Hi, I'd like you to take on our next set: an FPV motor glider, sold with its own transmitter that has a 3.5 inch screen in it. It's for people who want to see from the cockpit and record the flight without buying goggles and fitting them up. We plan 40,000 sets a year. A set should cost us about $90 to make, packed, and the transmitter should still look like proper radio gear with some bright metal trim.

The aircraft must stay under 250 g ready to fly, and under 950 mm span. It has to come apart without tools so that no piece is longer than 700 mm. People will throw it by hand and land it on its belly in grass, and nothing may turn in front of the camera. Keep to a 7.4 V pack and a 30 W motor. I want ten minutes of mixed climbing and gliding, control about all three axes, and a motor that stops if the radio drops out. Video goes on a microSD card and to the pilot at 300 m, from a 25 mW sender at 5.8 GHz.

The transmitter runs on AA cells for at least five hours. It weighs under 700 g with them and is no wider than 260 mm. The throttle stays where you leave it. The other stick movements centre themselves and need less than 2.5 N at the tip. There's a carrying handle and a point for a neck strap, and each must take 18 N. We're an ordinary model maker: we mould plastics and foams, cut wood and sheet, lay up composites and do our own assembly. Nearby suppliers machine, cast, press, bend and plate metal, and build electronics.

---

**What the limits mean in the air**

The mass budget is 165 g, with an itemised estimate of 173 g, so the weight is 1.6 to 1.7 N. A wing of 843 mm span and 107 mm chord has about 8 dm². At a lift coefficient of 0.6 it glides at √(2 × 1.62 / (1.225 × 0.08 × 0.6)) = 7.4 m/s, slow enough to throw by hand. I take 5 g for a hard pull-up and 15 m/s for a dive.

**Keeping the propeller out of the picture and the grass**

A 127 mm propeller on the nose would turn in front of the lens, and reach 31 mm below the chin. At the tail end, the 10 g motor would sit 300 mm further aft and move the balance point by 10 × 300 / 165 = 18 mm. So the motor sits in a pod on a pylon above the wing's trailing edge, pushing. The lower blade tip clears the boom by about 5 mm, which sets the pylon's height.

The cost is a thrust line some 70 mm above the centre of mass: 1.1 N × 70 mm is about 0.08 N·m nose-down at full throttle. The pod's axis drops 7° toward the nose, which shortens that lever a little. The elevator must trim out the rest.

At full throttle I expect 10,800 rpm and 0.010 N·m, which is 11 W at the shaft. The 1811 outrunner is rated 0.012 N·m and 30 W. Air enters the pod's mouth, passes the open nylon mount and leaves round the rotor.

**A light airframe from few mouldings**

Hollow ABS wings, even at 0.8 mm, would weigh 0.166 m² × 0.8 mm × 1.05 g/cm³ = 139 g. Bought parts take another 80 g, so little is left for fuselage and tail. Built-up wood is light, but takes too much handwork at 40,000 a year and $90. Bead foam at 0.04 g/cm³ gives the whole shape from the mould. It asks for 2° of draft and trailing edges 3 mm thick.

The fuselage is two halves split down the middle, so pockets for boards, motor and camera are moulded in and the electrics are laid into an open half. A carbon tube stiffens the boom.

**Wings that come off**

A one-piece wing would break the 700 mm limit. Each wing has a 4 mm carbon tube moulded in, and plugs onto a bent 2.5 mm spring steel joiner glued in the fuselage. At 5 g each wing lifts 4 N about 200 mm out, or 0.8 N·m. Over the wire's 1.53 mm³ section modulus that is about 520 MPa, well within spring steel's yield of over 1,000 MPa. The tube's 0.7 mm wall, which the wire pries at its mouth, must still be worked out. A pair of 5 × 3 mm magnets holds each root, by estimate with 6 N, and lets go in a bad landing.

**Four servos, with the tail's kept forward**

Two 3.7 g servos at the tail would sit 240 mm further aft and shift the balance by 11 mm. They go in the flanks behind the wing instead, with 1.4 mm stainless rods along the boom.

In the 15 m/s dive, with a hinge moment coefficient of 0.35, the elevator needs 138 Pa × 0.0062 m² × 23 mm × 0.35 = 7 N·mm. A servo's rated 0.03 N·m on a 10.5 mm arm gives 2.9 N, and the horn's lever of about 15 mm turns that into 44 N·mm. Stalled, the servo pushes 4.8 N, while a 250 mm rod buckles at π²EI/L² = 5.7 N. That margin is too thin for a rod that its Z-bend loads off-centre, and a thicker rod adds mass behind the balance point. A guide halfway along each rod must be added, which raises the buckling load to about 23 N.

The surfaces are separate foam pieces on tape hinges. Horns and clevises are moulded nylon, and the clevis thread sets neutral.

**Power and wiring in the aircraft**

The 450 mAh pack feeds a 6 A speed controller through an XT30 plug, which is also the isolator. The controller's 5 V, 2 A converter carries 1.4 A at most, with all four servos stalled. The receiver board holds radio, gyro and servo outputs. The motor's leads have a plug under the canopy, and beside each wing root there is room for one in the aileron servo's lead. The canopy hooks in front and is held by a magnet behind, so pack and card are reached without tools.

**A transmitter round its screen**

The display module is 77 mm wide, so the sticks stand 136 mm apart and the case is 232 mm wide. Consumption is about 3 W. Eight AA cells average about 9.6 V over a discharge, so they supply 0.31 A, and 2 Ah lasts over 6 hours. Four cells would supply 0.62 A for about 3 hours, and would fall below the 5 V rail before they were empty.

Front and rear shells are ABS, closed by six screws. All sockets are on the back of the main board, so leads go in after it is screwed down.

**One gimbal for both hands**

Bought gimbals are quick, but at 80,000 a year our own mouldings serve the cost aim better. A nylon cradle swings in an ABS frame, and an acetal hub swings across it. Every cradle has both a centring cam and a brake drum, and every frame has seats for both lever and leaf, so one set of moulds makes the throttle side and the other.

A spring of 0.6 mm wire with 12 coils gives 1.8 N/mm. Through lever and cam the stick starts to move at 1.1 N on the elevator and 1.3 N on rudder and aileron, and needs up to 2 N at full travel. The throttle has a 0.5 mm steel leaf bowed 0.6 mm over a drum of 11 mm radius. As a clamped beam 3 mm wide it presses with 192EIδ/L³ = 21 N, and its wider ends raise that to about 24 N. At a friction of 0.2 that is 24 × 0.2 × 11 / 39 = 1.4 N at the tip. Give in the cradle will lower it.

**Trim, handle and strap**

Turned metal rings would look right, but plated ABS gives the same face from one moulding. The trim levers are made the same way. The nearby platers do metal, so one for ABS must be found. The strap eye is die-cast zinc with one M2.5 screw.

The handle is 4.5 mm mild steel rod, bent and chromed. At 18 N each leg sees 9 N × 27 mm = 243 N·mm where it enters the case, or 27 MPa. The middle of the grip sees at most 9 N × 47 mm = 423 N·mm, or 47 MPa. Its right-hand socket is a slot, because the legs' spacing varies from one bent rod to the next.

**Assembly and service**

Motor, camera, boards, wiring and joiner go into the starboard half, are tried, and the port half is glued on. Wings, tail, rods and propeller follow. Each gimbal is stacked on the bench and screwed into the front shell as a unit. The motor unscrews through the pod's mouth and comes out aft.

**Check against the brief**

- Aircraft under 250 g: met, 165 to 173 g by estimate.
- Span and longest piece: met, 843 mm against 950 and about 613 mm against 700.
- Apart without tools: to be tested. The wings pull off by hand, but the plugs in the aileron servos' leads must still be chosen.
- 7.4 V and 30 W: met, with a 2S pack and a motor rated 30 W.
- Ten minutes: to be tested. With the motor on half the time the draw is about 1.55 A, or 17 minutes to an empty pack.
- Picture at 300 m: to be tested. 14 dBm less 97 dB of path leaves −83 dBm before antenna gain.
- Clear view, microSD: met, with the propeller behind the camera and a card in the recorder.
- Three-axis control: to be tested. All three have a servo and a surface, but at full throttle the tail must hold 0.08 N·m / 0.33 m = 0.24 N at only 7 m/s. How much of the elevator's throw that takes must be worked out before release.
- Throwing, belly landing, motor stop on lost signal: to be tested.
- Transmitter width: met, 232 mm against 260. Mass: met by estimate, 620 g against 700.
- Bright metal trim: met, with chromed rings, trim levers, strap eye and handle.
- Five hours on AA cells: to be tested, over 6 hours calculated.
- Stick force under 2.5 N: to be tested, 1.1 to 2 N calculated. The throttle's hold is to be tested too.
- 18 N on handle and strap eye: to be tested. The rod has ample margin below its yield of 235 MPa; the ABS sockets and boss need a pull test.
- $90, packed, at 40,000 a year: not costed, which must be done before tooling. Foam halves, shared gimbal moulds, plated ABS and standard bought modules serve it.

The weak spots are the tail rods' buckling margin, the trim change with power, and plastic journals that will wear. The journals need a wear test, and acetal bushes if the cradles' ABS seats fail it.

design.py (build123d, millimetres) builds the pieces and their assembly, and ends with product, the parts list, where each made piece names the folder of its shop programs. Its other words: bodies: what moves as one, the first standing still; joins: how the copies of a body hold; joints: a tree, each at 0 in the pose drawn; stops: copies that meet at the end of a range; loops: pins that close a linkage; followers: pushed along until they touch; springs: their two ends; cables: drawn only; order: each copy with the way it comes from, and how far; show: about six seconds of the product at work; bends: pressed aside as the other moves; yearly: how many are made in a year; spec: the ratings, loads, sizes and flows of such a product; drives: what moves each axis; balances: it walks, flies, swims or balances; tolerances: datums, sizes and fits that matter, by piece. Part 1 of 4:

FILE: design.py
"""FPV motor glider of 843 mm span, and its transmitter with a 3.5 inch screen.

Aircraft frame: origin at the tip of the nose, x to port, y aft, z up.
Transmitter frame: x to the right, y up from the floor, z out of the face toward the pilot.
"""
import math
from bisect import bisect
from functools import cache
from itertools import accumulate

from build123d import *


YEARLY = 40000
DRAFT = 1.0  # plastics
FOAM_DRAFT, FOAM_DENSITY = 2.0, 0.04  # EPO, grams a cubic centimetre: the aircraft weighs 173 g, and balances 37 behind the wing's leading edge without ballast
CUT = Mode.SUBTRACT
FLIGHT_AT, FLIGHT_ATTITUDE = (-330, 198, 403), (16.8, 4.6, 7.5)

# ---------------------------------------------------------------- fuselage
# y, belly, back, half width, height of the widest line, fullness above it
HULL = [(0, -1, 1, 1, 0, 2), (1, -3.2, 3.3, 3.2, 0, 2), (4, -6.6, 6.8, 6.6, 0, 2), (12, -11.4, 12.2, 11.4, 0, 2), (30, -17, 20, 17, 0, 2),
        (60, -22, 30, 21.5, 0, 2), (90, -24.4, 37.5, 24, 2, 2.1), (120, -24, 42.3, 25, 4, 2.2), (150, -22.5, 45, 25, 6, 2.3), (185, -20.5, 46.3, 24.5, 8, 2.5),
        (220, -18.8, 44.5, 23.5, 9, 2.7), (260, -16.8, 37, 21.5, 8, 2.9), (295, -15.6, 27, 19, 5, 3.2), (325, -15, 21.5, 17, 3, 2.7), (400, -14, 17, 13.5, 1.5, 2.4),
        (470, -13.6, 12.6, 11, 0, 2.4), (524, -13, 9.5, 9.5, -1, 2.5), (555, -11.5, 7, 8.4, -1.5, 2.5), (570, -9, 5, 6.8, -2, 2.4), (575, -6, 2, 4, -2, 2.2)]
BELLY_FULLNESS = 2.3
# y, underside, top, half width
CHIN = [(30, -30.4, -2, 10.6), (31, -31.4, -2, 12), (34, -32, -2, 13.2), (46, -30.8, -2, 14.4), (70, -27.8, -2, 15.5), (95, -24.8, -2, 14), (115, -21, -2, 9)]
CHIN_BLEND = 6
# z, leading edge, trailing edge, half width
PYLON = [(20, 204, 306, 9.5), (36, 207, 306, 9.5), (48, 215, 306, 8.8), (60, 225, 305, 8), (70, 236, 303, 7.5), (80, 247, 301, 7)]
SKID = [(-28.5, 534, 548, 3.2), (-27, 529, 553, 3.8), (-23, 522, 560, 4.3), (-17, 512, 564, 4.8), (-12, 497, 566, 5.1), (-6, 490, 567, 5.3)]
POD_MOUTH, POD_TILT = (0, 239, 81), 7
POD = [(9.4, 0), (11, 3), (13, 12), (14.8, 28), (15.6, 44), (15, 57), (13.4, 66)]  # radius, distance behind the mouth
DUCT_D = 13.5
MOTOR_ROOM_D, COOLING_GAP = 20.5, 2.4
CANOPY_SEAT = [(29, 27), (30.5, 20), (34, 17), (43, 15.6), (62, 14.4), (88, 12.6), (116, 12.4), (140, 15.5), (160, 24), (174, 36), (183, 54)]
CANOPY_GAP, CANOPY_WALL = 0.15, 3.6
THUMB_NOTCH = (172, 194, 38.5, 7)  # front, back, floor and half width, behind the canopy
LENS_Z, COWL_D = -20, 16
CAMERA_Y, CAMERA_SIDE, CAMERA_DEPTH = 41, 8.5, 7
BAY_FRONT, BAY_BACK, TUNNEL_HALF = 44, 160, 15.9
PACK_SIZE, PACK_AT, PACK_PLAY = (12, 58, 30), (0, 83, -8.5), 1  # it stands on edge, 9 proud of the rim
PACK_RIBS, RIB_SQUEEZE = (66, 100), 0.2  # foam ribs that grip the pack, and give way as it swells
SHELF_Z, SHELVES = 6, [(58, 14.5), (70, 17.3), (84, 19)]  # for the plugs beside the pack: front, half width
RECORDER_SIZE, RECORDER_AT = (26, 32, 4), (0, 116.5, 0)  # it stands upright, card on top
CARD_SIZE, CARD_AT = (11, 15, 1), (0, -10, 2.2)  # microSD
SENDER_SIZE, SENDER_AT = (20, 22, 4), (0, 146, -12)
RECEIVER_SIZE, RECEIVER_AT = (36, 42, 1.0), (0, 149, 0)
ESC_SIZE, ESC_AT = (24, 36, 1.0), (0, 196, -6)
BOARD_FLOOR = RECEIVER_AT[2] - 0.65
PLUG_SIZE, PLUG_PITCH, PLUG_AT = (10.2, 20, 5.2), 5, (13.7, 95, SHELF_Z)  # XT30 pair, loose on the port shelf
BALANCE_SIZE, BALANCE_AT = (9.8, 7.5, 4.1), (-12, 78, SHELF_Z)  # JST XH with three poles, loose on the starboard shelf
PHASE_PLUG_SIZE, PHASE_PITCH, PHASE_PLUG_Y = (13.3, 18, 5.3), 3.5, 121.7  # MR30 pair, on edge across the bay
SERVO_SOCKETS, ESC_SOCKET, VIDEO_SOCKET, AERIAL_PAD = [(11, 1), (-11, 1), (3.7, 1), (-3.7, 1)], (12, 7.3), (-13.6, -18), (12.5, 18)  # on the receiver
ESC_SUPPLY, ESC_SIGNAL, ESC_PHASES = [(3.5, -15), (8, -15)], (-7.1, -15.5), [(-6.4, -4), (0, -4), (6.4, -4)]  # on the speed controller
BOOM_ROD_D, BOOM_ROD_FROM, BOOM_ROD_LENGTH, BOOM_ROD_Z = 3, 290, 250, -7
BOOM_HOLLOWS, BOOM_WALL = [(347, 402), (407, 466)], 3.5
PEGS, PEG_D, PEG_H = [(24, 1), (219, 38), (303, 14.5), (487, -1.5), (280, 52)], 6, 3
MAGNET_D, MAGNET_H, MAGNET_AT, MAGNET_FOOT = 4, 2, (0, 166, 26), (12.6, 9.4)
TONGUE_HALF, TONGUE_REACH, TONGUE_Z, TONGUE_RAMP, CANOPY_PLAY = 6, 3.5, (6, 11), 2, 1

# ---------------------------------------------------------------- wing
WING_AT, DIHEDRAL, INCIDENCE = (0, 181, 25), 5, 4.5
CHORD, WING_ROOT, WING_SHOULDER, PANEL_END, ROOT_RISE = 107, 12, 26, 205, 0.9
FAIRING, FAIRING_SLANT = [(14, 6.5), (22.5, 3)], 2  # the fuselage's shoulder round the root: along the span, thickness; it draws in with the flank
# share of the chord, upper face, lower face; straight from the last row to the trailing edge
AEROFOIL = [(0.02, 2, -1.8), (0.08, 4.3, -3), (0.18, 6.4, -3.7), (0.32, 7.6, -4), (0.46, 7.4, -3.7), (0.6, 6.2, -3.1)]
TRAILING_EDGE = 3.0  # the thinnest foam that fills
# along the span, leading edge, trailing edge, rise
WING_TIP = [(315, 0, 100, 0), (340, 1.5, 97, 0.6), (360, 5, 95, 2.6), (380, 13, 91, 6.2), (400, 27, 84, 11.8), (413, 39, 76, 16.6), (421, 49, 68, 19.8), (424, 55, 61, 21)]
AILERON_FROM, AILERON_TO, AILERON_HINGE = 52, 201, 82
SPAR_D, SPAR_BORE, SPAR_FROM, SPAR_LENGTH, SPAR_Y, SPAR_Z = 4, 2.6, 9, 250, 33, 1.8
JOINER_D, JOINER_LEG, JOINER_BEND = 2.5, 48, 10
WING_MAGNET_D, WING_MAGNET_H, WING_MAGNET_AT = 5, 3, (WING_ROOT, 25, 0.8)  # a pair at each root holds the wing on with about 6 N
AILERON_LINK_X, AILERON_SERVO_Y, AILERON_SERVO_Z = 76, 58, -1

# ---------------------------------------------------------------- tail
TAIL_THICK, TAIL_TOP, ELEVATOR_HINGE = 5.4, 8.7, 576
TAIL_INCIDENCE = 2  # 2.5 degrees less than the wing: hands off, it glides at a lift coefficient of 0.6
TAIL_KEY, TAIL_KEY_Y = (6, 30, 3), -27  # it squares the tailplane on the boom
TAILPLANE = [(0, 523, TAIL_THICK), (50, 530, TAIL_THICK), (100, 538, TAIL_THICK), (117, 545, 5.3), (128, 554, 5), (134, 563, 4.4), (136.5, 570, 3.6)]  # half span, leading edge, thickness
ELEVATOR = [(0, 27), (60, 26), (103, 23), (121, 17), (131, 10), (135, 5)]  # half span, chord
RUDDER_FOOT, RUDDER_SWEEP = (573, 15), 14.5
FIN = [(4.6, 472, 5), (14, 476, 5), (22, 490, 5), (36, 503, 5), (64, 521, 5), (92, 541, 5), (103, 553, 4.8), (108, 564, 4.2), (110, 579, 3.4)]  # z, leading edge, thickness
FIN_THICK = 5
RUDDER = [(3, 5), (8, 16), (17, 26), (40, 24.5), (70, 22), (88, 18), (97, 6)]  # along the hinge, chord
TAIL_SERVO_AT = (15.5, 333, 3.5)
HINGE_GAP, HINGE_BEVEL, TAPE_WIDTH, TAPE_THICK = 0.6, 0.66, 12, 0.05  # the tape bends over twice the gap, by 1% at full throw

# ---------------------------------------------------------------- servos and links
SERVO_LENGTH, SERVO_WIDTH, SERVO_HEIGHT, SERVO_NOSE, SERVO_LUGS = 20, 8, 15, 4.5, 26
ARM_RADIUS, ARM_Z, ARM_THICK = 10.5, 3.6, 1.4
ROD_D, ROD_BEND, ROD_STEP, ROD_TAIL = 1.4, 1.4, 4, 4  # a tail rod buckles at 5.7 N, and a stalled servo pushes 4.8 N
HORN_GRIP, HORN_PIN, HORN_LENGTH, HORN_THICK, HORN_AFT, PIN_D = 5.4, 10, 14.5, 1.6, 9.8, 1.2
HORN_LEAN, HORN_FOOT, SPIKE_WIDTH, SPIKE_THICK, GUSSET_HIGH = 3.3, (6.4, 7.4), 3, 2.6, 6.5
RUDDER_HORN_SKEW = 22  # the rudder's horn points along its rod
CLEVIS_FORK, CLEVIS_BODY, CLEVIS_GRIP, CLEVIS_WIDTH, ROD_THREAD, ROD_PITCH = 8.5, 6, 4.5, 3.6, 1.4, 0.3
PIN_HEAD, CLEVIS_SPREAD, KEEPER_AT, KEEPER_LENGTH, KEEPER_WALL = 1.5, 11, -4.2, 2.8, 0.5
EYE_SLIT, EYE_JAW = 0.6, 3.5  # the far prong is slit through its eye, and its two jaws spring over the pin's head
CLEVIS_MOUTH = -CLEVIS_FORK - CLEVIS_BODY

# ---------------------------------------------------------------- propeller drive, along the pod's axis from its mouth
MOUNT_S, MOUNT_D, MOUNT_BORE, MOUNT_THICK, MOTOR_HOLES = 45, 24, 19.4, 2, 13
MOTOR_D, MOTOR_FOOT, MOTOR_LENGTH, MOTOR_SHAFT, MOTOR_SHAFT_OUT = 18, 4, 18, 2, 6  # size 1811 outrunner
ADAPTER_D, ADAPTER_BODY, ADAPTER_STUD, ADAPTER_S, ADAPTER_BORE, GRUB_Z, PROP_THREAD = 8, 7.5, 13, 64.5, 5.5, 2.8, 3  # its set screw lies behind the pod
PROP_D, PROP_PITCH, PROP_HUB_D, PROP_HUB_H, PROP_ANGLE = 127, 76, 8, 8, 45  # 5 x 3 inch
BLADE = [(3, -2.4, 2.4, 2.6), (10, -4, 4.2, 2.2), (20, -6.5, 5.2, 1.8), (32, -8, 5.2, 1.5), (44, -8.4, 4.2, 1.3), (54, -6.8, 2.8, 1.1), (60, -3.6, 1.8, 1), (PROP_D / 2, -0.6, 1, 0.9)]  # radius, trailing edge, leading edge, thickness
ADAPTER_THREAD, SET_SCREW, EDGE_BREAK = 7, 2, 0.3
SPINNER_D, SPINNER_H, SPINNER_WAIST, SPINNER_TIP, SPINNER_CURVE, SPINNER_THREAD, TOMMY_D, TOMMY_Z = 8, 12, 5, 1.6, 9.5, 5.5, 1.2, 9

# ---------------------------------------------------------------- transmitter case
WALL, SEAM = 2.0, -21
CASE_BOTTOM, CASE_TOP, CASE_EDGE = 5, 116.5, 5
GRIP_OUTLINE = [(84, 5), (87.5, 0.8), (94, 0), (100.5, 0.6), (107, 5.5), (111, 17), (113.2, 36), (114.5, 58), (114.5, 78), (113, 98), (110.2, 111.5), (105, 119.4),
                (98, 121.6), (91, 121.8), (86.3, 120), (84.6, 114), (86.5, 98), (89, 76), (89, 54), (86.3, 32), (84.2, 15)]
# z, how far the grip has drawn in on its inner side, its outer side and its ends, and the slope of its skin there
GRIP = [(-21, 0, 0, 0, 1), (-14, 0.2, 0.4, 0.25, 5), (-8, 0.45, 1.4, 0.7, 14), (-3, 0.8, 3.2, 1.8, 28), (0.5, 1.4, 5.8, 3.6, 45), (2.8, 2.4, 9, 6.2, 62), (4, 4, 13, 9.5, 80)]
SOLE, SOLE_WIDTH, SOLE_REACH = 0.3, 4.4, (10, 20)  # flat soles under the grips, forward and back from the seam
GRIP_LEVELS = (SEAM, -18.7, -16.3, -14, -11, -8, -5.3, -3, 0.5, 2.8, 4)
RIB_FIRST, RIB_PITCH, RIB_COUNT, RIB_D, RIB_HIGH = 32.5, 15.2, 5, 4.4, 1.4
PANEL_HALF, PANEL_Z, PANEL_TILT, PANEL_BLEND = 40.5, 1.2, 3, 3  # the raised middle of the face
SCREEN_Y, WINDOW_SIZE, WINDOW_CORNER, SCREEN_OPENING = 81, (73.6, 56, 0.8), 2.4, (70.8, 53.2)
DISPLAY_SIZE, DISPLAY_DROP = (76.9, 63.9, 3.3), 1.5  # 3.5 inch module
SHADE_SLOTS = [(111, 13), (50.9, 10)]
KEY_Y, KEY_X, KEY_SIZE, KEY_TOP, KEY_SEAT, KEY_STEM, KEY_TRAVEL = 40.3, (13.6, 30.2), (11.4, 7.6), 5, 0.6, -1.5, 0.25
KEY_FLANGE = KEY_SEAT - 0.4  # the key floats on its switch
KEY_RECESS, RECESS_ROUND, RECESS_DEPTH, BRIDGE_WIDTH = (75.4, 11), 17.8, 0.6, 4.6  # it runs round the keys and the strap eye
EYE_D, EYE_SEAT, EYE_HIGH = 10, 5.6, 9.5
SLIDER_Y, SLIDER_WELL, SLIDER_SIZE, SLIDER_FLOOR, SLIDER_TRAVEL = 21, (12.8, 19.4), (11.6, 15.4), -3.6, 3
FLANGE_PLAY, FLANGE_THICK, TRIM_FLANGE, SLIDER_FLANGE = 0.4, 1.2, (17, 7.4), (23, 14.6)  # they keep trims and slider behind the face
DOME_X, DOME_Y, DOME_D, DOME_HIGH = 22.4, 21.4, 8.6, 1.3  # buzzer and lamp
TRIMS = [(-73.2, 26.2, 0), (-53, 26.2, 90), (53, 26.2, 90), (73.2, 26.2, 0)]
TRIM_BEZEL, TRIM_SLOT, TRIM_TRAVEL = (20, 8, 1.6), (13, 4.3), 1.5
KNOB_AT, KNOB_D, KNOB_SEAT, KNOB_TOP, KNOB_SPIGOT = (98, 106.5), 12, 2.2, 8.5, 6.4
CAP_X, CAP_TOP, CAP_RADIUS, CAP_DEPTH, CAP_PEGS = (53, 78.8), 110, 30.5, 0.8, (57, 75)
ANTENNA_X, ANTENNA_FOOT, ANTENNA_STEP, ANTENNA_TIP, ANTENNA_D = 30.3, 123, 161.5, 208, (9.5, 7.8)
HANDLE_D, HANDLE_X, HANDLE_Y, HANDLE_FOOT, HANDLE_KNEE, HANDLE_TOP, HANDLE_BEND = 4.5, 47, 108.5, -32, -46, (139, -69), 8
HANDLE_THREAD, HANDLE_CORE = 5.5, 2.05  # M2.5
HANDLE_FLOAT = (0, 0.7)  # the left socket is round and locates the handle; the right one and its screw hole are slots, this much longer each way
CASE_SCREWS = [(side * x, y) for x, y in ((97, 16), (104, 79), (64, 107)) for side in (-1, 1)]
HUMP_Z, HUMP_TOP, CELL_BAY, CELL_BAY_Y, HOLDER_SIZE = -55.4, 102, (64, 61.4), 53.7, (62, 59.6, 30)
GUTTER, PLUG_WINDOW = (56, 6.7), (13, 12.5)  # below the holder: room for its lead, and the way to its socket
DOOR_TONGUE_X, DOOR_TONGUE, DOOR_HOOK, DOOR_SCREW_Y, INSERT_D, INSERT_LENGTH = 21, (11, 6.8, 1.8), 2.6, 89.5, 3.5, 4
CELL_D, CELL_LENGTH, CELL_PITCH = 14.3, 50.3, 14.8  # AA
MAIN_Z, MAIN_THICK, BOARD_CORNER = -11, 1.2, 1.5
MAIN_OUTLINE = [(82, 11), (82, 42.5), (41, 42.5), (41, 96), (46, 96), (46, 105.5)]  # right half
MAIN_SCREWS = [(side * x, y) for x, y in ((12.5, 30), (64, 37), (42, 101)) for side in (-1, 1)]
SWITCH_SIZE, ACTUATOR, ACTUATOR_TOP = (11.6, 4.4, 4.5), 2, -3.4
POT_SOCKETS, CELL_SOCKET, DISPLAY_SOCKET, ANTENNA_SOCKET_Y = [(-31, 94), (-21, 94), (31, 94), (21, 94)], (6.5, 20.4), (0, 99.5), 101  # all on the back of the board
RADIO_AT, RADIO_SIZE, VIDEO_AT, VIDEO_SIZE = (-27, 76), (14, 22, 2.6), (24, 74), (23, 28, 3)

# ---------------------------------------------------------------- gimbals
STICK_X, STICK_Y, PIVOT_Z, STICK_SWING, STICK_POSE = 68, 69, -13.5, 25, 9
RING_D, RING_FACE_D, RING_BORE, RING_HIGH, RING_FLAT = 57, 49.5, 43.6, 2.5, 26.6
WELL_D, WELL_FLOOR = 41.4, -3
CRADLE_R, CRADLE_HALF, CRADLE_WALL, CAP_HALF = 13, 14.7, 1.4, 12.4
STOP_DEPTH, STOP_RIB_X, STOP_RIB = 10, 7.6, 1.5  # the cap's stop wall, and the ribs behind it
JOURNAL_D, POT_BORE, POT_FLAT, POT_SIZE = 4, 3.64, 1.32, (11, 2.2)
LUG_D, LUG_THICK, LUG_PLAY = 6, 1.2, 0.15  # the cradle's end walls run on under its journals, through notches in the cap
POT_PRESS, POT_BAND, POT_TAPER = 0.05, 0.035, 1.6  # a shaft is tight in its potentiometer, whose case wedges into the foot of its pocket
HUB_HALF, HUB_D, NECK_D, NECK_TOP = 3.5, 7.4, 6.4, 21
INNER_LANE, OUTER_LANE, LANE = 5.4, 16.8, 5.4  # where the levers lie
INNER_POT, OUTER_POT, BRAKE_R = 5.7, 20.9, 11
CAM_FAR, LEVER_PIVOT, LEVER_SPRING, LEVER_THICK, LEVER_PIN = 5.5, -11, 6, 2.6, 2.3
CAM_NEAR = CAM_FAR * LEVER_PIVOT / (LEVER_PIVOT - 2 * CAM_FAR)  # both corners move the lever alike: 1.1 to 2 N at the stick's tip, either way
SPRING_D, SPRING_WIRE, SPRING_COILS, SPRING_FREE, SPRING_FITTED, OUTER_SEAT_DROP = 4.5, 0.6, 12, 17.5, 12.5, 1
LEAF_X, LEAF_Y, LEAF_THICK, LEAF_WIDTH, LEAF_PRESS = 18.8, 16, 0.5, 3, 0.6  # it presses with 24 N, and the throttle takes 1.3 to 1.6 N
FRAME_SCREWS, CAP_SCREW_X, FRAME_THICK = (20, 21.5), 11.3, 2
FRAME_DOWEL_Y, FRAME_DOWEL_D, CAP_DOWEL, CAP_DOWEL_D, DOWEL_PLAY, LEAD_IN = 19.5, 2.4, (11, 4.5), 1.7, 0.14, 0.5  # they line up the bearings' halves
STUD_D, STUD_FROM, STUD_LENGTH = 4, -1.5, 35  # M4
LOCK_D, LOCK_H, TIP_D, TIP_H, TIP_THREAD, TIP_TEETH = 8, 6, 8.6, 12, 7.6, 8
GROOVE_Z, GROOVE_WIDTH, GROOVE_DEPTH, STICK_CHAMFER = 2.6, 0.8, 0.4, 0.6
TIP_DISH, TIP_NOTCH, CROWN_DEPTH = 5, 1, 1.2


# ================================================================ shapes that many pieces use
def tan(degrees):
    return math.tan(math.radians(degrees))


def between(rows, x):
    """The row at x, on curves that pass through the given rows and never overshoot them."""
    rates = [[(v - u) / (b[0] - a[0]) for u, v in zip(a, b)] for a, b in zip(rows, rows[1:])]
    slopes = [rates[0], *([2 * p * q / (p + q) if p * q > 0 else 0 for p, q in zip(a, b)] for a, b in zip(rates, rates[1:])), rates[-1]]
    k = min(max(bisect([r[0] for r in rows], x) - 1, 0), len(rows) - 2)
    h = rows[k + 1][0] - rows[k][0]
    t = (x - rows[k][0]) / h
    return [(1 + 2 * t) * (1 - t) ** 2 * a + t * (1 - t) ** 2 * h * p + t * t * (3 - 2 * t) * b + t * t * (t - 1) * h * q
            for a, b, p, q in zip(rows[k], rows[k + 1], slopes[k], slopes[k + 1])]


def eased(rows, count):
    """Rows that lie close together at both ends, where a body rounds off."""
    first, last = rows[0][0], rows[-1][0]
    return [between(rows, first + (last - first) * (1 - math.cos(math.pi * k / (count - 1))) / 2) for k in range(count)]


def curve(points, tangents=None):
    return Edge.make_spline([Vector(p) for p in points], tangents, parameters=list(range(len(points))), scale=False)


def closed(*runs):
    """A wire along curves (lists of points), joined by straight lines."""
    edges = []
    for run, following in zip(runs, runs[1:] + runs[:1]):
        edges += [curve(run)] if len(run) > 1 else []
        edges.append(Edge.make_line(run[-1], following[0]))
    return Wire(edges)


def half_oval(point, low, high, widest, half, fullness=(2, 2)):
    """Half a section, from the parting out to its half width and back; point(across, along) places it. It leaves the parting with draft."""
    points, lean = [], min(tan(3) * half, 0.1 * (high - low))
    for k in range(13):
        turn = math.pi * (k / 12 - 0.035 * math.sin(math.pi * k / 3))
        reach, power = (high - widest, fullness[0]) if k <= 6 else (widest - low, fullness[1])
        out = abs(math.sin(turn)) / (abs(math.sin(turn)) ** power + abs(math.cos(turn)) ** power) ** (1 / power)
        along = math.cos(turn) / (abs(math.sin(turn)) ** power + abs(math.cos(turn)) ** power) ** (1 / power)
        points.append(Vector(point(half * out if 0 < k < 12 else 0, widest + along * (reach - lean * out))))
    return points


def drafted(plane, outline, depth, draft=DRAFT, radius=0):
    """A prism over a polygon that narrows away from the plane: a boss, a rib, or the steel of a pocket."""
    turning = sum(a[0] * b[1] - b[0] * a[1] for a, b in zip(outline, outline[1:] + outline[:1]))
    face = Face(Wire.make_polygon([(*p, 0) for p in (outline if turning > 0 else outline[::-1])]))
    face = plane * (face.fillet_2d(radius, face.vertices()) if radius else face)
    return Solid.extrude_taper(face, plane.z_dir * depth, draft) if draft else Solid.extrude(face, plane.z_dir * depth)


def span(x0, x1, y0, y1):
    return [(x0, y0), (x1, y0), (x1, y1), (x0, y1)]


def about(x, y, width, height):
    return span(x - width / 2, x + width / 2, y - height / 2, y + height / 2)


def up(z):
    return Plane.XY.offset(z)


def block(outline, z0, z1, draft=DRAFT, radius=0):
    """A prism from z0 that narrows toward z1, upward or downward."""
    if z1 > z0:
        return drafted(up(z0), outline, z1 - z0, draft, radius)
    return drafted(Plane((0, 0, z0), (1, 0, 0), (0, 0, -1)), [(x, -y) for x, y in outline], z0 - z1, draft, radius)


def peg(start, end, d, draft=0.0):
    """A round pin from start that narrows toward end."""
    way = Vector(end) - Vector(start)
    plane = Plane(start, z_dir=way)
    return Solid.make_cone(d / 2, d / 2 - way.length * tan(draft), way.length, plane) if draft else Solid.make_cylinder(d / 2, way.length, plane)


def post(x, y, z0, z1, d, draft=DRAFT):
    return peg((x, y, z0), (x, y, z1), d, draft)


def oblong(x, y, z0, z1, d, reach, draft=DRAFT):
    """A post that is drawn out along x, by reach each way."""
    with BuildPart() as body:
        with BuildSketch(up(z0)), Locations((x, y)):
            if reach:
                SlotCenterToCenter(2 * reach, d)
            else:
                Circle(d / 2)
        extrude(amount=z1 - z0, taper=draft)
    return body.part.solid()


def turned(*runs):
    """A body round Z from its profile of (radius, z) points; a list among them is a curve."""
    runs = [[(r, 0, z) for r, z in (run if isinstance(run, list) else [run])] for run in runs]
    return Solid.revolve(Face(closed(*runs)), 360, Axis.Z)


def dowel(x, y, z, d, length):
    """A moulded peg that points down from z, with a cone that finds its hole."""
    return Pos(x, y, z) * turned((0, 0), (d / 2, 0), (d / 2, 0.8 - length), (d / 2 - 0.4, -length), (0, -length))


PITCH = {3: 0.5, 4: 0.7}
TAP_ROOM, DRILL_POINT = 1.1, 0.3  # how far the tap drill goes past the thread, and its point as a share of its size


def blind_thread(d, core, depth):
    """A tapped hole upward from z = 0."""
    return turned((0, 0), (d / 2, 0), (d / 2, depth), (core / 2, depth), (core / 2, depth + TAP_ROOM), (0, depth + TAP_ROOM + DRILL_POINT * core))


def bent_wire(corners, d, radius):
    """Wire along straight runs, with a bend at each corner."""
    with BuildPart() as wire:
        with BuildLine() as path:
            FilletPolyline(*corners, radius=radius)
        with BuildSketch(Plane(corners[0], z_dir=Vector(corners[1]) - Vector(corners[0]))):
            Circle(d / 2)
        sweep(path=path.line)
    return wire.part


def spot(place, *point):
    return tuple((place * Pos(*point)).position)


def way(place, *direction):
    return tuple(Vector(spot(place, *direction)) - place.position)


def frame(origin, x_dir, z_dir):
    return Plane(origin, x_dir, z_dir).location


# ================================================================ aircraft: where things lie
PORT, STARBOARD = 1, -1
POD_AXIS = Pos(POD_MOUTH) * Rot(POD_TILT - 90, 0, 0)  # z runs aft through the pod
TOP_SLOPE = math.degrees(math.atan((AEROFOIL[-1][1] - TRAILING_EDGE / 2) / (CHORD * (1 - AEROFOIL[-1][0]))))
HINGE_Z = TRAILING_EDGE / 2 + (CHORD - AILERON_HINGE) * tan(TOP_SLOPE)
AILERON_LENGTH = AILERON_TO - AILERON_FROM
ELEVATOR_HORN_X = TAIL_SERVO_AT[0] + ARM_Z + ROD_STEP / 2
RUDDER_HORN_X = 14


def wing_place(side):
    return Pos(WING_AT) * Rot(0, -side * DIHEDRAL, 0) * Rot(-INCIDENCE, 0, 0)


def spar_place(side):
    return wing_place(side) * frame((side * SPAR_FROM, SPAR_Y, SPAR_Z), (0, 1, 0), (side, 0, 0))


def wing_magnet_place(side):
    """Where the pair meets: z runs out along the wing."""
    return wing_place(side) * frame((side * WING_MAGNET_AT[0], *WING_MAGNET_AT[1:]), (0, 1, 0), (side, 0, 0))


SPAR_MOUTH = spot(spar_place(PORT), 0, 0, 0)
JOINER_AT = (0, SPAR_MOUTH[1], SPAR_MOUTH[2] - SPAR_MOUTH[0] * tan(DIHEDRAL))
JOINER_CORNERS = [(side * JOINER_LEG * math.cos(math.radians(DIHEDRAL)), 0, abs(side) * JOINER_LEG * math.sin(math.radians(DIHEDRAL))) for side in (-1, 0, 1)]


def hinge_place(side):
    """The aileron's hinge in the wing: x along it, y aft, z out of the taped face."""
    return Pos(side * (AILERON_FROM + AILERON_TO) / 2, AILERON_HINGE, HINGE_Z) * Rot(-TOP_SLOPE, 0, 0)


ELEVATOR_PLACE = Pos(0, ELEVATOR_HINGE, TAIL_TOP) * Rot(-TAIL_INCIDENCE, 0, 0)
TAIL_FRONT = TAILPLANE[0][1] - ELEVATOR_HINGE
RUDDER_PLACE = Pos(0, *RUDDER_FOOT) * Rot(-RUDDER_SWEEP, 0, 0) * frame((FIN_THICK / 2, 0, 0), (0, 0, -1), (1, 0, 0))


# ================================================================ aircraft: outer bodies
def hull_section(row, side=1):
    y, low, high, half, widest, fullness = row
    return half_oval(lambda x, z: (side * x, y, z), low, high, widest, half, (fullness, BELLY_FULLNESS))


def upright(rows, fullness):
    """Half a streamlined strut, from rows of height, leading edge, trailing edge and half width."""
    return Solid.make_loft([closed(half_oval(lambda x, y: (x, y, z), front, back, 0.6 * front + 0.4 * back, half, (fullness, 2.4))) for z, front, back, half in eased(rows, 9)])


@cache
def hull_half():
    return Solid.make_loft([closed(hull_section(row)) for row in eased(HULL, 40)])


def chin_half():
    return Solid.make_loft([closed(half_oval(lambda x, z: (x, y - (z - LENS_Z) * tan(1) + x * tan(3), z), low, high, min(low + 13, -12), half, (4, 2)))
                            for y, low, high, half in eased(CHIN, 14)])


def half_turned(place, *runs):
    """The port half of a body round the z axis of a place."""
    runs = [[(0, -r, s) for r, s in (run if isinstance(run, list) else [run])] for run in runs]
    return place * Solid.revolve(Face(closed(*runs)), 180, Axis.Z)


def above_seat(lift=0.0):
    """The room over the canopy's seat on the port side; the seat opens outward, for draft."""
    def outline(x):
        fall = x * tan(1)
        return closed([(x, y + (fall - lift) * (y - 100) / 70, z + lift - fall) for y, z in CANOPY_SEAT], [(x, CANOPY_SEAT[0][0] - 2, CANOPY_SEAT[-1][1] + 8)])
    return Solid.make_loft([outline(0), outline(30)], ruled=True)


def aerofoil(x, front=0.0, back=CHORD, rise=0.0, slim=1.0):
    chord = back - front
    thick = slim * (0.2 + 0.8 * chord / CHORD)
    edge = TRAILING_EDGE / 2 * max(slim, 0.92)
    upper = [(x, front + share * chord, rise + max(top * thick, edge * 1.1 * min(1, 0.4 + 8 * share))) for share, top, _ in AEROFOIL]
    lower = [(x, front + share * chord, rise + min(bottom * thick, -edge * 1.1 * min(1, 0.4 + 8 * share))) for share, _, bottom in AEROFOIL]
    return closed(lower[::-1] + [(x, front, rise)] + upper, [(x, back, rise + edge)], [(x, back, rise - edge)])


def wing_root():
    """It tapers so that its socket draws out of the fuselage's mould."""
    return Solid.make_loft([aerofoil(WING_ROOT, 1, CHORD - 1, ROOT_RISE, 0.8), aerofoil(WING_SHOULDER)], ruled=True)


def wing_fairing():
    def section(x, thick):
        at = lambda y, z: (x - y * tan(FAIRING_SLANT), y, z)
        face = lambda column, sign: [at(row[0] * (CHORD + thick) - thick, row[column] + sign * thick * min(1, 0.7 + 4 * row[0])) for row in AEROFOIL]
        return closed(face(2, -1)[::-1] + [at(-thick, 0)] + face(1, 1), *[[at(CHORD + thick, sign * (TRAILING_EDGE / 2 + thick))] for sign in (1, -1)])
    return Solid.make_loft([section(*row) for row in FAIRING], ruled=True)


@cache
def wing_body():
    with BuildPart() as wing:
        add(wing_root())
        add(Solid.make_loft([aerofoil(WING_SHOULDER), aerofoil(PANEL_END), aerofoil(*WING_TIP[0])], ruled=True))
        first, last = WING_TIP[0][0], WING_TIP[-1][0]
        add(Solid.make_loft([aerofoil(*between(WING_TIP, first + (last - first) * math.sin(math.pi * k / 26))) for k in range(14)]))
    return wing.part


def plate_section(point, front, back, thick):
    """A flat tail surface with a round nose; point(along the chord, across) places it."""
    nose, half = min(2.6 * thick, 0.5 * (back - front)), thick / 2
    round_nose = [point(front + nose * (1 - math.cos(t)), half * math.sin(t)) for t in (math.pi * k / 8 for k in range(-4, 5))]
    return closed(round_nose, [point(back - half * tan(3), half)], [point(back, 0)], [point(back - half * tan(3), -half)])


def flap(rows, thick):
    """A control surface behind its hinge line (the x axis), flat on top, bevelled underneath so that it can fold down; rows of x and chord."""
    def section(x, chord):
        low = TRAILING_EDGE + (thick - TRAILING_EDGE) * min(1, chord / 24)
        return Wire.make_polygon([(x, HINGE_GAP, 0), (x, chord, 0), (x, chord - 0.1, -TRAILING_EDGE), (x, HINGE_GAP + HINGE_BEVEL * low, -low)])
    return Solid.make_loft([section(*row) for row in rows], ruled=len(rows) == 2)


def flap_ends(x0, x1):
    """Draft on the two ends of a control surface."""
    return block(span(x0 + 0.01, x1 - 0.01, -5, 50), 0.1, -8, FOAM_DRAFT)


def horn_seat(x, skew=0):
    """A level pad under a control surface for the horn's foot, and the slot for its spike."""
    place = Pos(x, HORN_AFT) * Rot(0, 0, skew)
    return place * block(about(0, 0.4, 8, 9.6), -1.5, -HORN_GRIP, 8, 1.5), place * block(about(0, 0, SPIKE_THICK + 0.25, SPIKE_WIDTH + 0.25), 0.5, -HORN_GRIP - 0.5, 1)


def servo_room(play=0.0):
    """Outline of a servo seen from its flat side: x along the case, y along the output shaft."""
    x0, x1, lug = SERVO_NOSE - SERVO_LENGTH - play, SERVO_NOSE + play, (SERVO_LUGS - SERVO_LENGTH) / 2
    return [(x0, -SERVO_HEIGHT - play), (x1, -SERVO_HEIGHT - play), (x1, -5), (x1 + lug, -5), (x1 + lug, -2), (x1, -2), (x1, 0), (x0, 0), (x0, -2), (x0 - lug, -2), (x0 - lug, -5), (x0, -5)]


# ================================================================ aircraft: foam
def side_pocket(y0, y1, z0, z1, depth, radius=2.0):
    """A pocket from the parting face into the port half."""
    return drafted(Plane.YZ.offset(-0.5), span(y0, y1, z0, z1), depth + 0.5, 1, radius)


def boom_hollow(front, back):
    """It follows the skin, between two bulkheads that carry the stiffener."""
    def section(share):
        y, low, high, half, widest, fullness = between(HULL, front + share * (back - front))
        return closed(half_oval(lambda x, z: (x - 0.5, y + (1 - 2 * share) * x * tan(FOAM_DRAFT), z), low + BOOM_WALL, high - BOOM_WALL, widest, half - BOOM_WALL + 0.5, (fullness, BELLY_FULLNESS)))
    return Solid.make_loft([section(share) for share in (0, 0.5, 1)])


def pack_slot():
    """The pack has play all round; two rounded ribs on each wall grip it."""
    _, y, z = PACK_AT
    half, reach, rib = PACK_SIZE[0] / 2, (PACK_SIZE[1] + PACK_PLAY) / 2, 4
    slot = side_pocket(y - reach, y + reach, z - 0.13, 34, half + PACK_PLAY, 0)
    return slot - [turned((0, z - 1), (rib, z - 1), (rib, SHELF_Z - 4), (rib - 2, SHELF_Z), (0, SHELF_Z)).moved(Pos(half - RIB_SQUEEZE + rib, at)) for at in PACK_RIBS]


def joiner_slot():
    """Its floor is the joiner's V, and its sides keep that upright. It is high enough for a leg to pass."""
    _, y, z = JOINER_AT
    floor, roof = z - JOINER_D / 2 - 0.02, z + JOINER_CORNERS[0][2] + JOINER_D / 2 + 0.5
    return Solid.make_loft([Wire.make_polygon([(x, u, v) for u, v in span(y - JOINER_D / 2 - 0.05, y + JOINER_D / 2 + 0.05, floor + x * tan(DIHEDRAL), roof - x * tan(1))]) for x in (-0.5, WING_ROOT + 1.5)], ruled=True)


@cache
def fuselage_rooms():
    """What the core forms in a fuselage half. Pack, plugs, recorder and boards come out through the canopy's opening."""
    recorder_y, ledge, (_, magnet_y, magnet_z), joiner_y = RECORDER_AT[1], RECEIVER_AT[2] - 0.35, MAGNET_AT, JOINER_AT[1]
    ledge_back, (notch_front, notch_back, notch_floor, notch_half) = magnet_y + MAGNET_FOOT[1] / 2 + CANOPY_PLAY, THUMB_NOTCH
    rooms = [
        side_pocket(BAY_FRONT - TONGUE_REACH - CANOPY_PLAY, BAY_FRONT + 3, TONGUE_Z[0] - 1.5, TONGUE_Z[1] + 0.5, TONGUE_HALF + 0.5, 0),  # for the canopy's tongue
        side_pocket(BAY_FRONT, SHELVES[0][0], TONGUE_Z[0] - 1.6, 33, PACK_SIZE[0] / 2 + PACK_PLAY - 0.1, 0),  # and its plug
        pack_slot(),
        *(side_pocket(front, recorder_y + 1, SHELF_Z - 0.25, 34.5, half, 0) for front, half in SHELVES),
        side_pocket(CAMERA_Y + 4, recorder_y + 2, -18, PACK_AT[2] + 2, 3, 1),  # the camera's lead, under the pack
        side_pocket(recorder_y - 4.6, BAY_BACK, BOARD_FLOOR - 0.15, 35, RECEIVER_SIZE[0] / 2 + 0.3, 1),  # bay of the boards
        side_pocket(recorder_y - 0.3, recorder_y + RECORDER_SIZE[2] + 0.3, -RECORDER_SIZE[1] / 2 - 0.3, 5, RECORDER_SIZE[0] / 2 + 0.15, 0),
        side_pocket(recorder_y + 2, 130, -7.5, 1, 5, 1),  # the sender's lead
        side_pocket(128, BAY_BACK + 2, -9.5, 6, TUNNEL_HALF + 0.4, 1),  # under the receiver
        side_pocket(RECEIVER_AT[1], RECEIVER_AT[1] + RECEIVER_SIZE[1] / 2 + 0.35, ledge, RECEIVER_AT[2] + RECEIVER_SIZE[2] + 0.5, RECEIVER_SIZE[0] / 2 + 0.1, 0),  # its rails
        side_pocket(SENDER_AT[1] - SENDER_SIZE[1] / 2 - 0.3, SENDER_AT[1] + SENDER_SIZE[1] / 2 + 0.3, SENDER_AT[2] - 0.2, -5, SENDER_SIZE[0] / 2 + 0.15, 0),
        side_pocket(BAY_BACK - 6, 240, -1.3, 18, TUNNEL_HALF, 4),  # tunnel under the wing
        side_pocket(BAY_BACK - 4, ESC_AT[1] - ESC_SIZE[1] / 2 - 1, -8.5, 3, TUNNEL_HALF - 1.3, 1),
        side_pocket(BAY_BACK - 5, 236, -11.5, 2, ESC_SIZE[0] / 2 - 1.2, 2),  # air round the speed controller
        side_pocket(ESC_AT[1] - ESC_SIZE[1] / 2 - 4, ESC_AT[1] + ESC_SIZE[1] / 2 + 0.35, ESC_AT[2] - 0.25, ESC_AT[2] + ESC_SIZE[2] + 0.5, ESC_SIZE[0] / 2 + 0.1, 0),  # its rails
        side_pocket(176, 190, -26, -10, 4.5),  # vent in the belly
        side_pocket(181, 199, 12, 34, 8, 3), side_pocket(236, 272, 10, 28.5, 8, 3),  # hollows of the back
        joiner_slot(),
        side_pocket(joiner_y + 7, joiner_y + 18, 14, 27, WING_ROOT + 1.5, 2),  # the aileron's lead and its plug
        side_pocket(230, 286, -5.5, 12.5, 13.5, 4),
        side_pocket(280, 320, -3, 7.5, 5),  # tail servo leads
        side_pocket(252, 270, 8, 80, 3.6, 2),  # the motor's leads and their plug pass up the pylon
        *(boom_hollow(*ends) for ends in BOOM_HOLLOWS),
        side_pocket(FIN[0][1] - 0.3, TAILPLANE[0][1] + 2, FIN[0][0] - 0.05, 20, FIN_THICK / 2, 0),  # slot of the fin
        ELEVATOR_PLACE * side_pocket(TAIL_KEY_Y - TAIL_KEY[1] / 2 - 0.1, TAIL_KEY_Y + TAIL_KEY[1] / 2 + 0.1, -TAIL_THICK - TAIL_KEY[2] - 0.3, 0, TAIL_KEY[0] / 2 + 0.03, 0),  # for the tailplane's key
        drafted(Plane.YZ.offset(-0.5), [(BAY_BACK - 3, magnet_z - 0.1), (ledge_back, magnet_z - 0.1), (ledge_back + 8, magnet_z + 16), (BAY_BACK - 3, magnet_z + 16)], MAGNET_FOOT[0] / 2 + 1),  # ledge of the magnet
        side_pocket(magnet_y - 2.05, magnet_y + 2.05, magnet_z - MAGNET_H - 0.03, magnet_z + 1, MAGNET_D / 2, 0),
        side_pocket(notch_front, notch_back, notch_floor, 60, notch_half + 0.2, 6),  # a thumb gets under the canopy here
    ]
    rooms.append(half_turned(Pos(0, BOOM_ROD_FROM, BOOM_ROD_Z) * Rot(-90, 0, 0), (0, -0.3), (BOOM_ROD_D / 2 + 0.03, -0.2), (BOOM_ROD_D / 2 + 0.03, BOOM_ROD_LENGTH + 0.2), (0, BOOM_ROD_LENGTH + 0.3)))
    rooms.append(half_turned(Pos(0, CHIN[0][0], LENS_Z) * Rot(-90, 0, 0), (0, -1.5), (COWL_D / 2 + 0.05, -1.2), (COWL_D / 2 + 0.05, 7.25),
                             (6.4, 7.3), (6.4, 19), (0, 19.2)))  # seat of the lens cowl and the camera
    rooms.append(half_turned(POD_AXIS, (0, -2), (DUCT_D / 2, -1.8), (DUCT_D / 2, 18), (MOTOR_ROOM_D / 2 - 0.5, 27), (MOTOR_ROOM_D / 2 - 0.5, MOUNT_S - MOUNT_THICK - 0.1),
                             (MOUNT_D / 2 + 0.05, MOUNT_S - MOUNT_THICK - 0.05), (MOUNT_D / 2 + 0.05, MOUNT_S + 0.05), (MOTOR_ROOM_D / 2, MOUNT_S + 0.1),
                             (MOTOR_ROOM_D / 2, MOUNT_S + 1.5), (MOTOR_D / 2 + COOLING_GAP, MOUNT_S + MOTOR_FOOT), (MOTOR_D / 2 + COOLING_GAP, POD[-1][1] - 6.5),
                             (MOTOR_ROOM_D / 2, POD[-1][1]), (MOTOR_ROOM_D / 2, POD[-1][1] + 1.8), (0, POD[-1][1] + 2)))  # air duct, groove of the mount, motor room
    return rooms


@cache
def fuselage_sockets():
    """What the cavity forms in a fuselage half: the seats of wing, tail servo and tailplane."""
    x, y, z = TAIL_SERVO_AT
    lug, front, back = (SERVO_LUGS - SERVO_LENGTH) / 2, y + SERVO_NOSE - SERVO_LENGTH, y + SERVO_NOSE
    inward = Plane((24, 0, 0), (0, 1, 0), (-1, 0, 0))
    low, high = -z - SERVO_WIDTH / 2 - 0.4, -z + SERVO_WIDTH / 2 + 0.4
    return [
        wing_place(PORT) * wing_root(),
        spar_place(PORT) * post(0, 0, WING_ROOT - SPAR_FROM + 0.5, -0.8, SPAR_D + 1.8, DIHEDRAL + 2),  # the spar's end and the magnet
        wing_magnet_place(PORT) * post(0, 0, 0.5, -WING_MAGNET_H - 0.03, WING_MAGNET_D + 0.06, 0),
        drafted(inward, span(front - 0.45, back + 0.45, low, high), 24.4, 1),
        drafted(inward, span(front - lug - 0.5, back + lug + 0.5, low - 0.05, high + 0.05), 24 - x + 4.1, 1),
        ELEVATOR_PLACE * drafted(inward, span(TAIL_FRONT - 0.6, 14, -20, TAIL_THICK + 0.2), 24.4, 0.5),
    ]


@cache
def fuselage_plug():
    """The port half as if it were solid."""
    with BuildPart() as half:
        add(hull_half())
        add(chin_half())
        fillet(half.edges(Select.NEW).sort_by(SortBy.LENGTH)[-1], CHIN_BLEND)
        add(upright(PYLON, 2.8))
        add(upright(SKID, 4))
        add(wing_place(PORT) * wing_fairing())
        add(half_turned(POD_AXIS, (0, -0.5), POD, (0, POD[-1][1] + 0.7)))
        add(above_seat(), mode=CUT)
        for socket in fuselage_sockets():
            add(socket, mode=CUT)
    return half.part


@cache
def fuselage_half():
    with BuildPart() as half:
        add(fuselage_plug())
        for room in fuselage_rooms():
            add(room, mode=CUT)
    return half.part


def fuselage_pegs(play=0.0):
    """They line the halves up."""
    return [peg((0, y, z), (-PEG_H - 3 * play, y, z), PEG_D + play, 8) for y, z in PEGS]


def make_port_fuselage():
    with BuildPart() as half:
        add(fuselage_half())
        add(fuselage_pegs())
    return half.part


def make_starboard_fuselage():
    with BuildPart() as half:
        add(fuselage_half().mirror(Plane.YZ))
        add(fuselage_pegs(0.1), mode=CUT)
    return half.part


def canopy_hollow(front, back):
    """It follows the skin, and clears the pack, the card and the plugs."""
    rows = [between(HULL, front - 2 + k * (back - front + 4) / 8) for k in range(9)]
    skin = Solid.make_loft([closed([point - Vector(0.5, 0, 0) for point in hull_section((y, low, high - CANOPY_WALL, half - CANOPY_WALL + 0.5, widest, fullness))]) for y, low, high, half, widest, fullness in rows])
    return skin & block(span(-30, 30, front, back), 8, 50, FOAM_DRAFT)

def make_canopy():
    """A thumb lifts its tail off the magnet; then it slides aft, up the tongue's ramp."""
    plug_front, plug_back = BAY_FRONT + CANOPY_PLAY, PACK_AT[1] - PACK_SIZE[1] / 2 - TONGUE_REACH - CANOPY_PLAY
    tip, (low, high) = BAY_FRONT - TONGUE_REACH, TONGUE_Z
    with BuildPart() as canopy:
        add(hull_half())
        add(above_seat(CANOPY_GAP), mode=Mode.INTERSECT)
        add(canopy_hollow(plug_back - 0.5, BAY_BACK + 1), mode=CUT)
        mirror(about=Plane.YZ)
        add(block(about(0, (plug_front + plug_back) / 2, PACK_SIZE[0] + 1.4, plug_back - plug_front), 18, low, FOAM_DRAFT, 1))  # plug that centres it
        with BuildSketch(Plane.YZ):  # tongue
            Polygon((tip, low), (plug_front + 2, low), (plug_front + 2, high), (BAY_FRONT, high), (tip, high - TONGUE_RAMP), align=None)
        extrude(amount=TONGUE_HALF - 0.8, both=True)
        for y in PACK_RIBS:  # posts that stand just clear of the pack
            add(block(about(0, y, 8, 7), between(HULL, y)[2] - 2.5, PACK_AT[2] + PACK_SIZE[2] + 0.7, FOAM_DRAFT, 2))
        add(block(about(0, RECORDER_AT[1] + 2.5, 9, 6), 40, CARD_SIZE[1] / 2 - CARD_AT[1] + 0.5, FOAM_DRAFT, 2))  # post that keeps the card in
        add(block(about(0, MAGNET_AT[1], *MAGNET_FOOT), 39, MAGNET_AT[2] + 0.05, FOAM_DRAFT, 1.5))  # foot of the magnet
        add(post(0, MAGNET_AT[1], MAGNET_AT[2] - 1, MAGNET_AT[2] + MAGNET_H, MAGNET_D + 0.05, 0), mode=CUT)
    return canopy.part


def wing_servo_place(side):
    """The aileron servo in its wing: it lies flat, shaft outboard, case forward."""
    return frame((side * (AILERON_LINK_X - ROD_STEP / 2 - ARM_Z), AILERON_SERVO_Y, AILERON_SERVO_Z), (0, 1, 0), (side, 0, 0))


def aileron_gap():
    """The cut-out for the aileron, with draft above and below the chord."""
    def outline(z):
        more = abs(z) * tan(FOAM_DRAFT)
        return Wire.make_polygon([(x, y, z) for x, y in span(AILERON_FROM - 0.5 - more, AILERON_TO + 0.5 + more, AILERON_HINGE - HINGE_GAP + 0.1 - more, CHORD + 5)])
    return Solid.make_loft([outline(-8), outline(0), outline(8)], ruled=True)


def wing_pockets():
    """Under the wing: the servo's pocket, the room for its arm, the groove of its lead and the magnet's slot."""
    root, magnet_y, magnet_z = WING_MAGNET_AT
    servo_x, roof = wing_servo_place(PORT).position.X, AILERON_SERVO_Z + SERVO_WIDTH / 2
    return [block([(servo_x + along + 0.2, AILERON_SERVO_Y + across) for across, along in servo_room(0.35)], -6, roof, 1),
            block(span(servo_x - 0.5, AILERON_LINK_X + 2, AILERON_SERVO_Y - 7, AILERON_SERVO_Y + 7), -6, roof - 0.2, FOAM_DRAFT),
            block(span(WING_ROOT - 2, servo_x - SERVO_HEIGHT + 2, 43.5, 46.5), -6, 0.3, FOAM_DRAFT),
            block(span(root - 2, root + WING_MAGNET_H + 0.11, magnet_y - WING_MAGNET_D / 2 - 0.11, magnet_y + WING_MAGNET_D / 2 + 0.11), -6, magnet_z + WING_MAGNET_D / 2 + 0.03, 0.6)]


@cache
def port_wing():
    with BuildPart() as wing:
        add(wing_body())
        add(aileron_gap(), mode=CUT)
        for pocket in wing_pockets():
            add(pocket, mode=CUT)
        add(peg((SPAR_FROM, SPAR_Y, SPAR_Z), (SPAR_FROM + SPAR_LENGTH, SPAR_Y, SPAR_Z), SPAR_D), mode=CUT)  # the spar is moulded in
    return wing.part


def make_port_wing():
    return port_wing()


def make_starboard_wing():
    with BuildPart() as wing:
        add(port_wing().mirror(Plane.YZ))
    return wing.part


AILERON_HORN_X = AILERON_LINK_X - (AILERON_FROM + AILERON_TO) / 2


def make_port_aileron():
    """A piece of its own on hinge tape, since the mould can't form a thin web of foam."""
    chord, (pad, slot) = (CHORD - AILERON_HINGE) / math.cos(math.radians(TOP_SLOPE)), horn_seat(AILERON_HORN_X)
    with BuildPart() as aileron:
        add(flap([(-AILERON_LENGTH / 2, chord), (AILERON_LENGTH / 2, chord)], HORN_GRIP - 0.1))
        add(flap_ends(-AILERON_LENGTH / 2, AILERON_LENGTH / 2), mode=Mode.INTERSECT)
        add(pad)
        add(slot, mode=CUT)
    return aileron.part


def make_starboard_aileron():
    with BuildPart() as aileron:
        add(make_port_aileron().mirror(Plane.YZ))
    return aileron.part


def both_sides(rows, count):
    """Rows of a half span, laid out from tip to tip."""
    whole = [(-x, *rest) for x, *rest in rows[:0:-1]] + rows
    return eased(whole, count)


def make_tailplane():
    with BuildPart() as tailplane:
        add(Solid.make_loft([plate_section(lambda y, z: (x, y - ELEVATOR_HINGE, z - TAIL_THICK / 2), front, ELEVATOR_HINGE - HINGE_GAP, thick) for x, front, thick in both_sides(TAILPLANE, 25)]))
        add(block(about(0, TAIL_KEY_Y, *TAIL_KEY[:2]), 0.5 - TAIL_THICK, -TAIL_THICK - TAIL_KEY[2], FOAM_DRAFT, 1))
    return tailplane.part


def make_elevator():
    pad, slot = horn_seat(ELEVATOR_HORN_X)
    with BuildPart() as elevator:
        add(flap(both_sides(ELEVATOR, 21), HORN_GRIP - 0.1))
        add(pad)
        add(slot, mode=CUT)
    return elevator.part


def rudder_line(z):
    return RUDDER_FOOT[0] + (z - RUDDER_FOOT[1]) * tan(RUDDER_SWEEP)


def make_fin():
    with BuildPart() as fin:
        add(Solid.make_loft([plate_section(lambda y, x: (x, y, z), front, rudder_line(z) - HINGE_GAP, thick) for z, front, thick in eased(FIN, 22)]))
        add(ELEVATOR_PLACE * drafted(Plane.YZ.offset(-4), span(TAIL_FRONT - 0.2, 24, -15, 0), 8, 0), mode=CUT)  # it straddles the tailplane
    return fin.part


def make_rudder():
    pad, slot = horn_seat(-RUDDER_HORN_X, RUDDER_HORN_SKEW)
    with BuildPart() as rudder:
        add(flap([(-x, chord) for x, chord in eased(RUDDER, 16)], FIN_THICK))
        add(pad)
        add(slot, mode=CUT)
    return rudder.part


def blade_slope(radius):
    return min(PROP_PITCH / (2 * math.pi * radius), 0.5)


def blade_section(radius, front, back, thick):
    """Points across a blade at that radius, set to the pitch: its cambered back and its face, with a land at each edge."""
    slope = blade_slope(radius)
    at = lambda share, lift: (radius, front + share * (back - front), -slope * (front + share * (back - front)) + lift)
    return [at(0, -0.3), at(0.6, -thick + 0.3), at(1, -0.3)], [at(1, 0.3), at(0.6, 0.4), at(0, 0.3)]


BLADE_ROWS = [between(BLADE, r) for r in (3, 6.5, 10, 15, 20, 26, 32, 38, 44, 49, 54, 57.5, 60, 62, PROP_D / 2)]


def make_propeller():
    blade = Solid.make_loft([closed(*blade_section(*row)) for row in BLADE_ROWS])
    with BuildPart() as propeller:
        add(turned((0, -PROP_HUB_H / 2), (PROP_HUB_D / 2 - 0.1, -PROP_HUB_H / 2), (PROP_HUB_D / 2 + 0.5, 0), (PROP_HUB_D / 2 - 0.1, PROP_HUB_H / 2), (0, PROP_HUB_H / 2)))
        with PolarLocations(0, 2):
            add(blade)
        Hole(PROP_THREAD / 2 + 0.05)
    return propeller.part


# ================================================================ aircraft: drive, links and electrics
def make_motor_mount():
    """A ring that the pod's halves trap, open for the cooling air and the motor's plug. The motor comes off its two lugs aft."""
    with BuildPart() as mount:
        with BuildSketch() as outline:
            Circle(MOUNT_D / 2)
            Circle(MOUNT_BORE / 2, mode=CUT)
            with PolarLocations(MOTOR_HOLES / 2, 2):
                Circle(2.6)
                Rectangle(4, 5.2, align=(Align.MIN, Align.CENTER))
                Circle(1.1, mode=CUT)
            fillet([corner for corner in outline.vertices() if abs(corner.Y) > 2 and abs(corner.X) > MOTOR_HOLES / 2 + 1], 1.5)
        extrude(amount=MOUNT_THICK)
    return mount.part


def make_motor_stator():
    with BuildPart() as stator:
        with BuildSketch():  # foot
            SlotOverall(MOTOR_D - 0.5, 9)
        extrude(amount=MOTOR_FOOT - 0.5)
        with GridLocations(MOTOR_HOLES, 1, 2, 1):
            Hole(1)
        Cylinder(3, MOTOR_LENGTH - 2.6, align=(Align.CENTER, Align.CENTER, Align.MIN))  # bearing tube
        with BuildSketch(up(MOTOR_FOOT + 1.5)):  # nine wound poles
            with PolarLocations(4.8, 9):
                RectangleRounded(4.4, 2.4, 0.6)
        extrude(amount=8)
        Hole(MOTOR_SHAFT / 2 + 0.02)
        Cylinder(2, 1.1, align=(Align.CENTER, Align.CENTER, Align.MIN), mode=CUT)
    return stator.part


def make_motor_rotor():
    r, shaft = MOTOR_D / 2, MOTOR_SHAFT / 2 - 0.01
    with BuildPart() as rotor:
        add(turned((0, 0.4), (1.7, 0.4), (1.7, 1), (shaft, 1), (shaft, MOTOR_LENGTH - 2.5), (r - 0.6, MOTOR_LENGTH - 2.5), (r - 0.6, MOTOR_FOOT), (r, MOTOR_FOOT),
                   (r, MOTOR_LENGTH - 2), (r - 2, MOTOR_LENGTH), (shaft, MOTOR_LENGTH), (shaft, MOTOR_LENGTH + MOTOR_SHAFT_OUT), (0, MOTOR_LENGTH + MOTOR_SHAFT_OUT)))
        with PolarLocations(5, 6):
            Hole(1.4)
        with BuildSketch(up(MOTOR_FOOT + 1.5)):  # twelve magnets
            with PolarLocations(r - 1, 12):
                Rectangle(1.2, 3)
        extrude(amount=8)
    return rotor.part


def make_propeller_adapter():
    r, stud, top = ADAPTER_D / 2, PROP_THREAD / 2, ADAPTER_BODY + ADAPTER_STUD
    with BuildPart() as adapter:
        add(turned((MOTOR_SHAFT / 2, 0), (r - EDGE_BREAK, 0), (r, EDGE_BREAK), (r, ADAPTER_BODY), (stud, ADAPTER_BODY), (stud, top - 0.4), (stud - 0.4, top), (0, top),
                   (0, ADAPTER_BORE + 0.57), (MOTOR_SHAFT / 2, ADAPTER_BORE)))
        add(peg((0, 0, GRUB_Z), (r + 1, 0, GRUB_Z), SET_SCREW), mode=CUT)  # M2
    return adapter.part


def make_spinner_nut():
    with BuildPart() as nut:
        with BuildSketch(Plane.XZ):
            with BuildLine():
                Polyline((SPINNER_TIP / 2, SPINNER_H), (0, SPINNER_H), (0, 0), (SPINNER_D / 2 - EDGE_BREAK, 0), (SPINNER_D / 2, EDGE_BREAK), (SPINNER_D / 2, SPINNER_WAIST))
                RadiusArc((SPINNER_TIP / 2, SPINNER_H), (SPINNER_D / 2, SPINNER_WAIST), SPINNER_CURVE)
            make_face()
        revolve(axis=Axis.Z)
        add(blind_thread(PROP_THREAD, PROP_THREAD - PITCH[PROP_THREAD], SPINNER_THREAD), mode=CUT)
        add(peg((-SPINNER_D, 0, TOMMY_Z), (SPINNER_D, 0, TOMMY_Z), TOMMY_D), mode=CUT)  # for a tommy bar
    return nut.part


def make_servo_case():
    middle = SERVO_NOSE - SERVO_LENGTH / 2
    with BuildPart() as case:
        with Locations((middle, 0, -SERVO_HEIGHT / 2)):
            Box(SERVO_LENGTH, SERVO_WIDTH, SERVO_HEIGHT)
        with Locations((middle, 0, -3.5)):
            Box(SERVO_LUGS, SERVO_WIDTH, 1)
        with BuildSketch():  # gear cover
            Circle(3.7)
            with Locations((-4.4, 0)):
                Circle(2)
        extrude(amount=2.3)
        add(turned((0, -2.05), (3.05, -2.05), (3.05, -0.45), (1.85, -0.45), (1.85, 3), (0, 3)), mode=CUT)
    return case.part


def make_servo_arm():
    """The servo's output: last gear, splined shaft, arm and screw."""
    with BuildPart() as arm:
        add(turned((0, -2), (3, -2), (3, -0.5), (1.8, -0.5), (1.8, 2.45), (2.7, 2.45), (2.7, ARM_Z + ARM_THICK / 2), (1.5, ARM_Z + ARM_THICK / 2), (1.2, ARM_Z + 1.5), (0, ARM_Z + 1.5)))
        with BuildSketch(up(ARM_Z - ARM_THICK / 2)):
            Polygon((-2.2, 0), (-1.9, -ARM_RADIUS), (1.9, -ARM_RADIUS), (2.2, 0), align=None)
            with Locations((0, -ARM_RADIUS)):
                Circle(1.9)
            with Locations((0, -ARM_RADIUS), (0, 3 - ARM_RADIUS)):
                Circle(ROD_D / 2 + 0.08, mode=CUT)
        extrude(amount=ARM_THICK)
    return arm.part
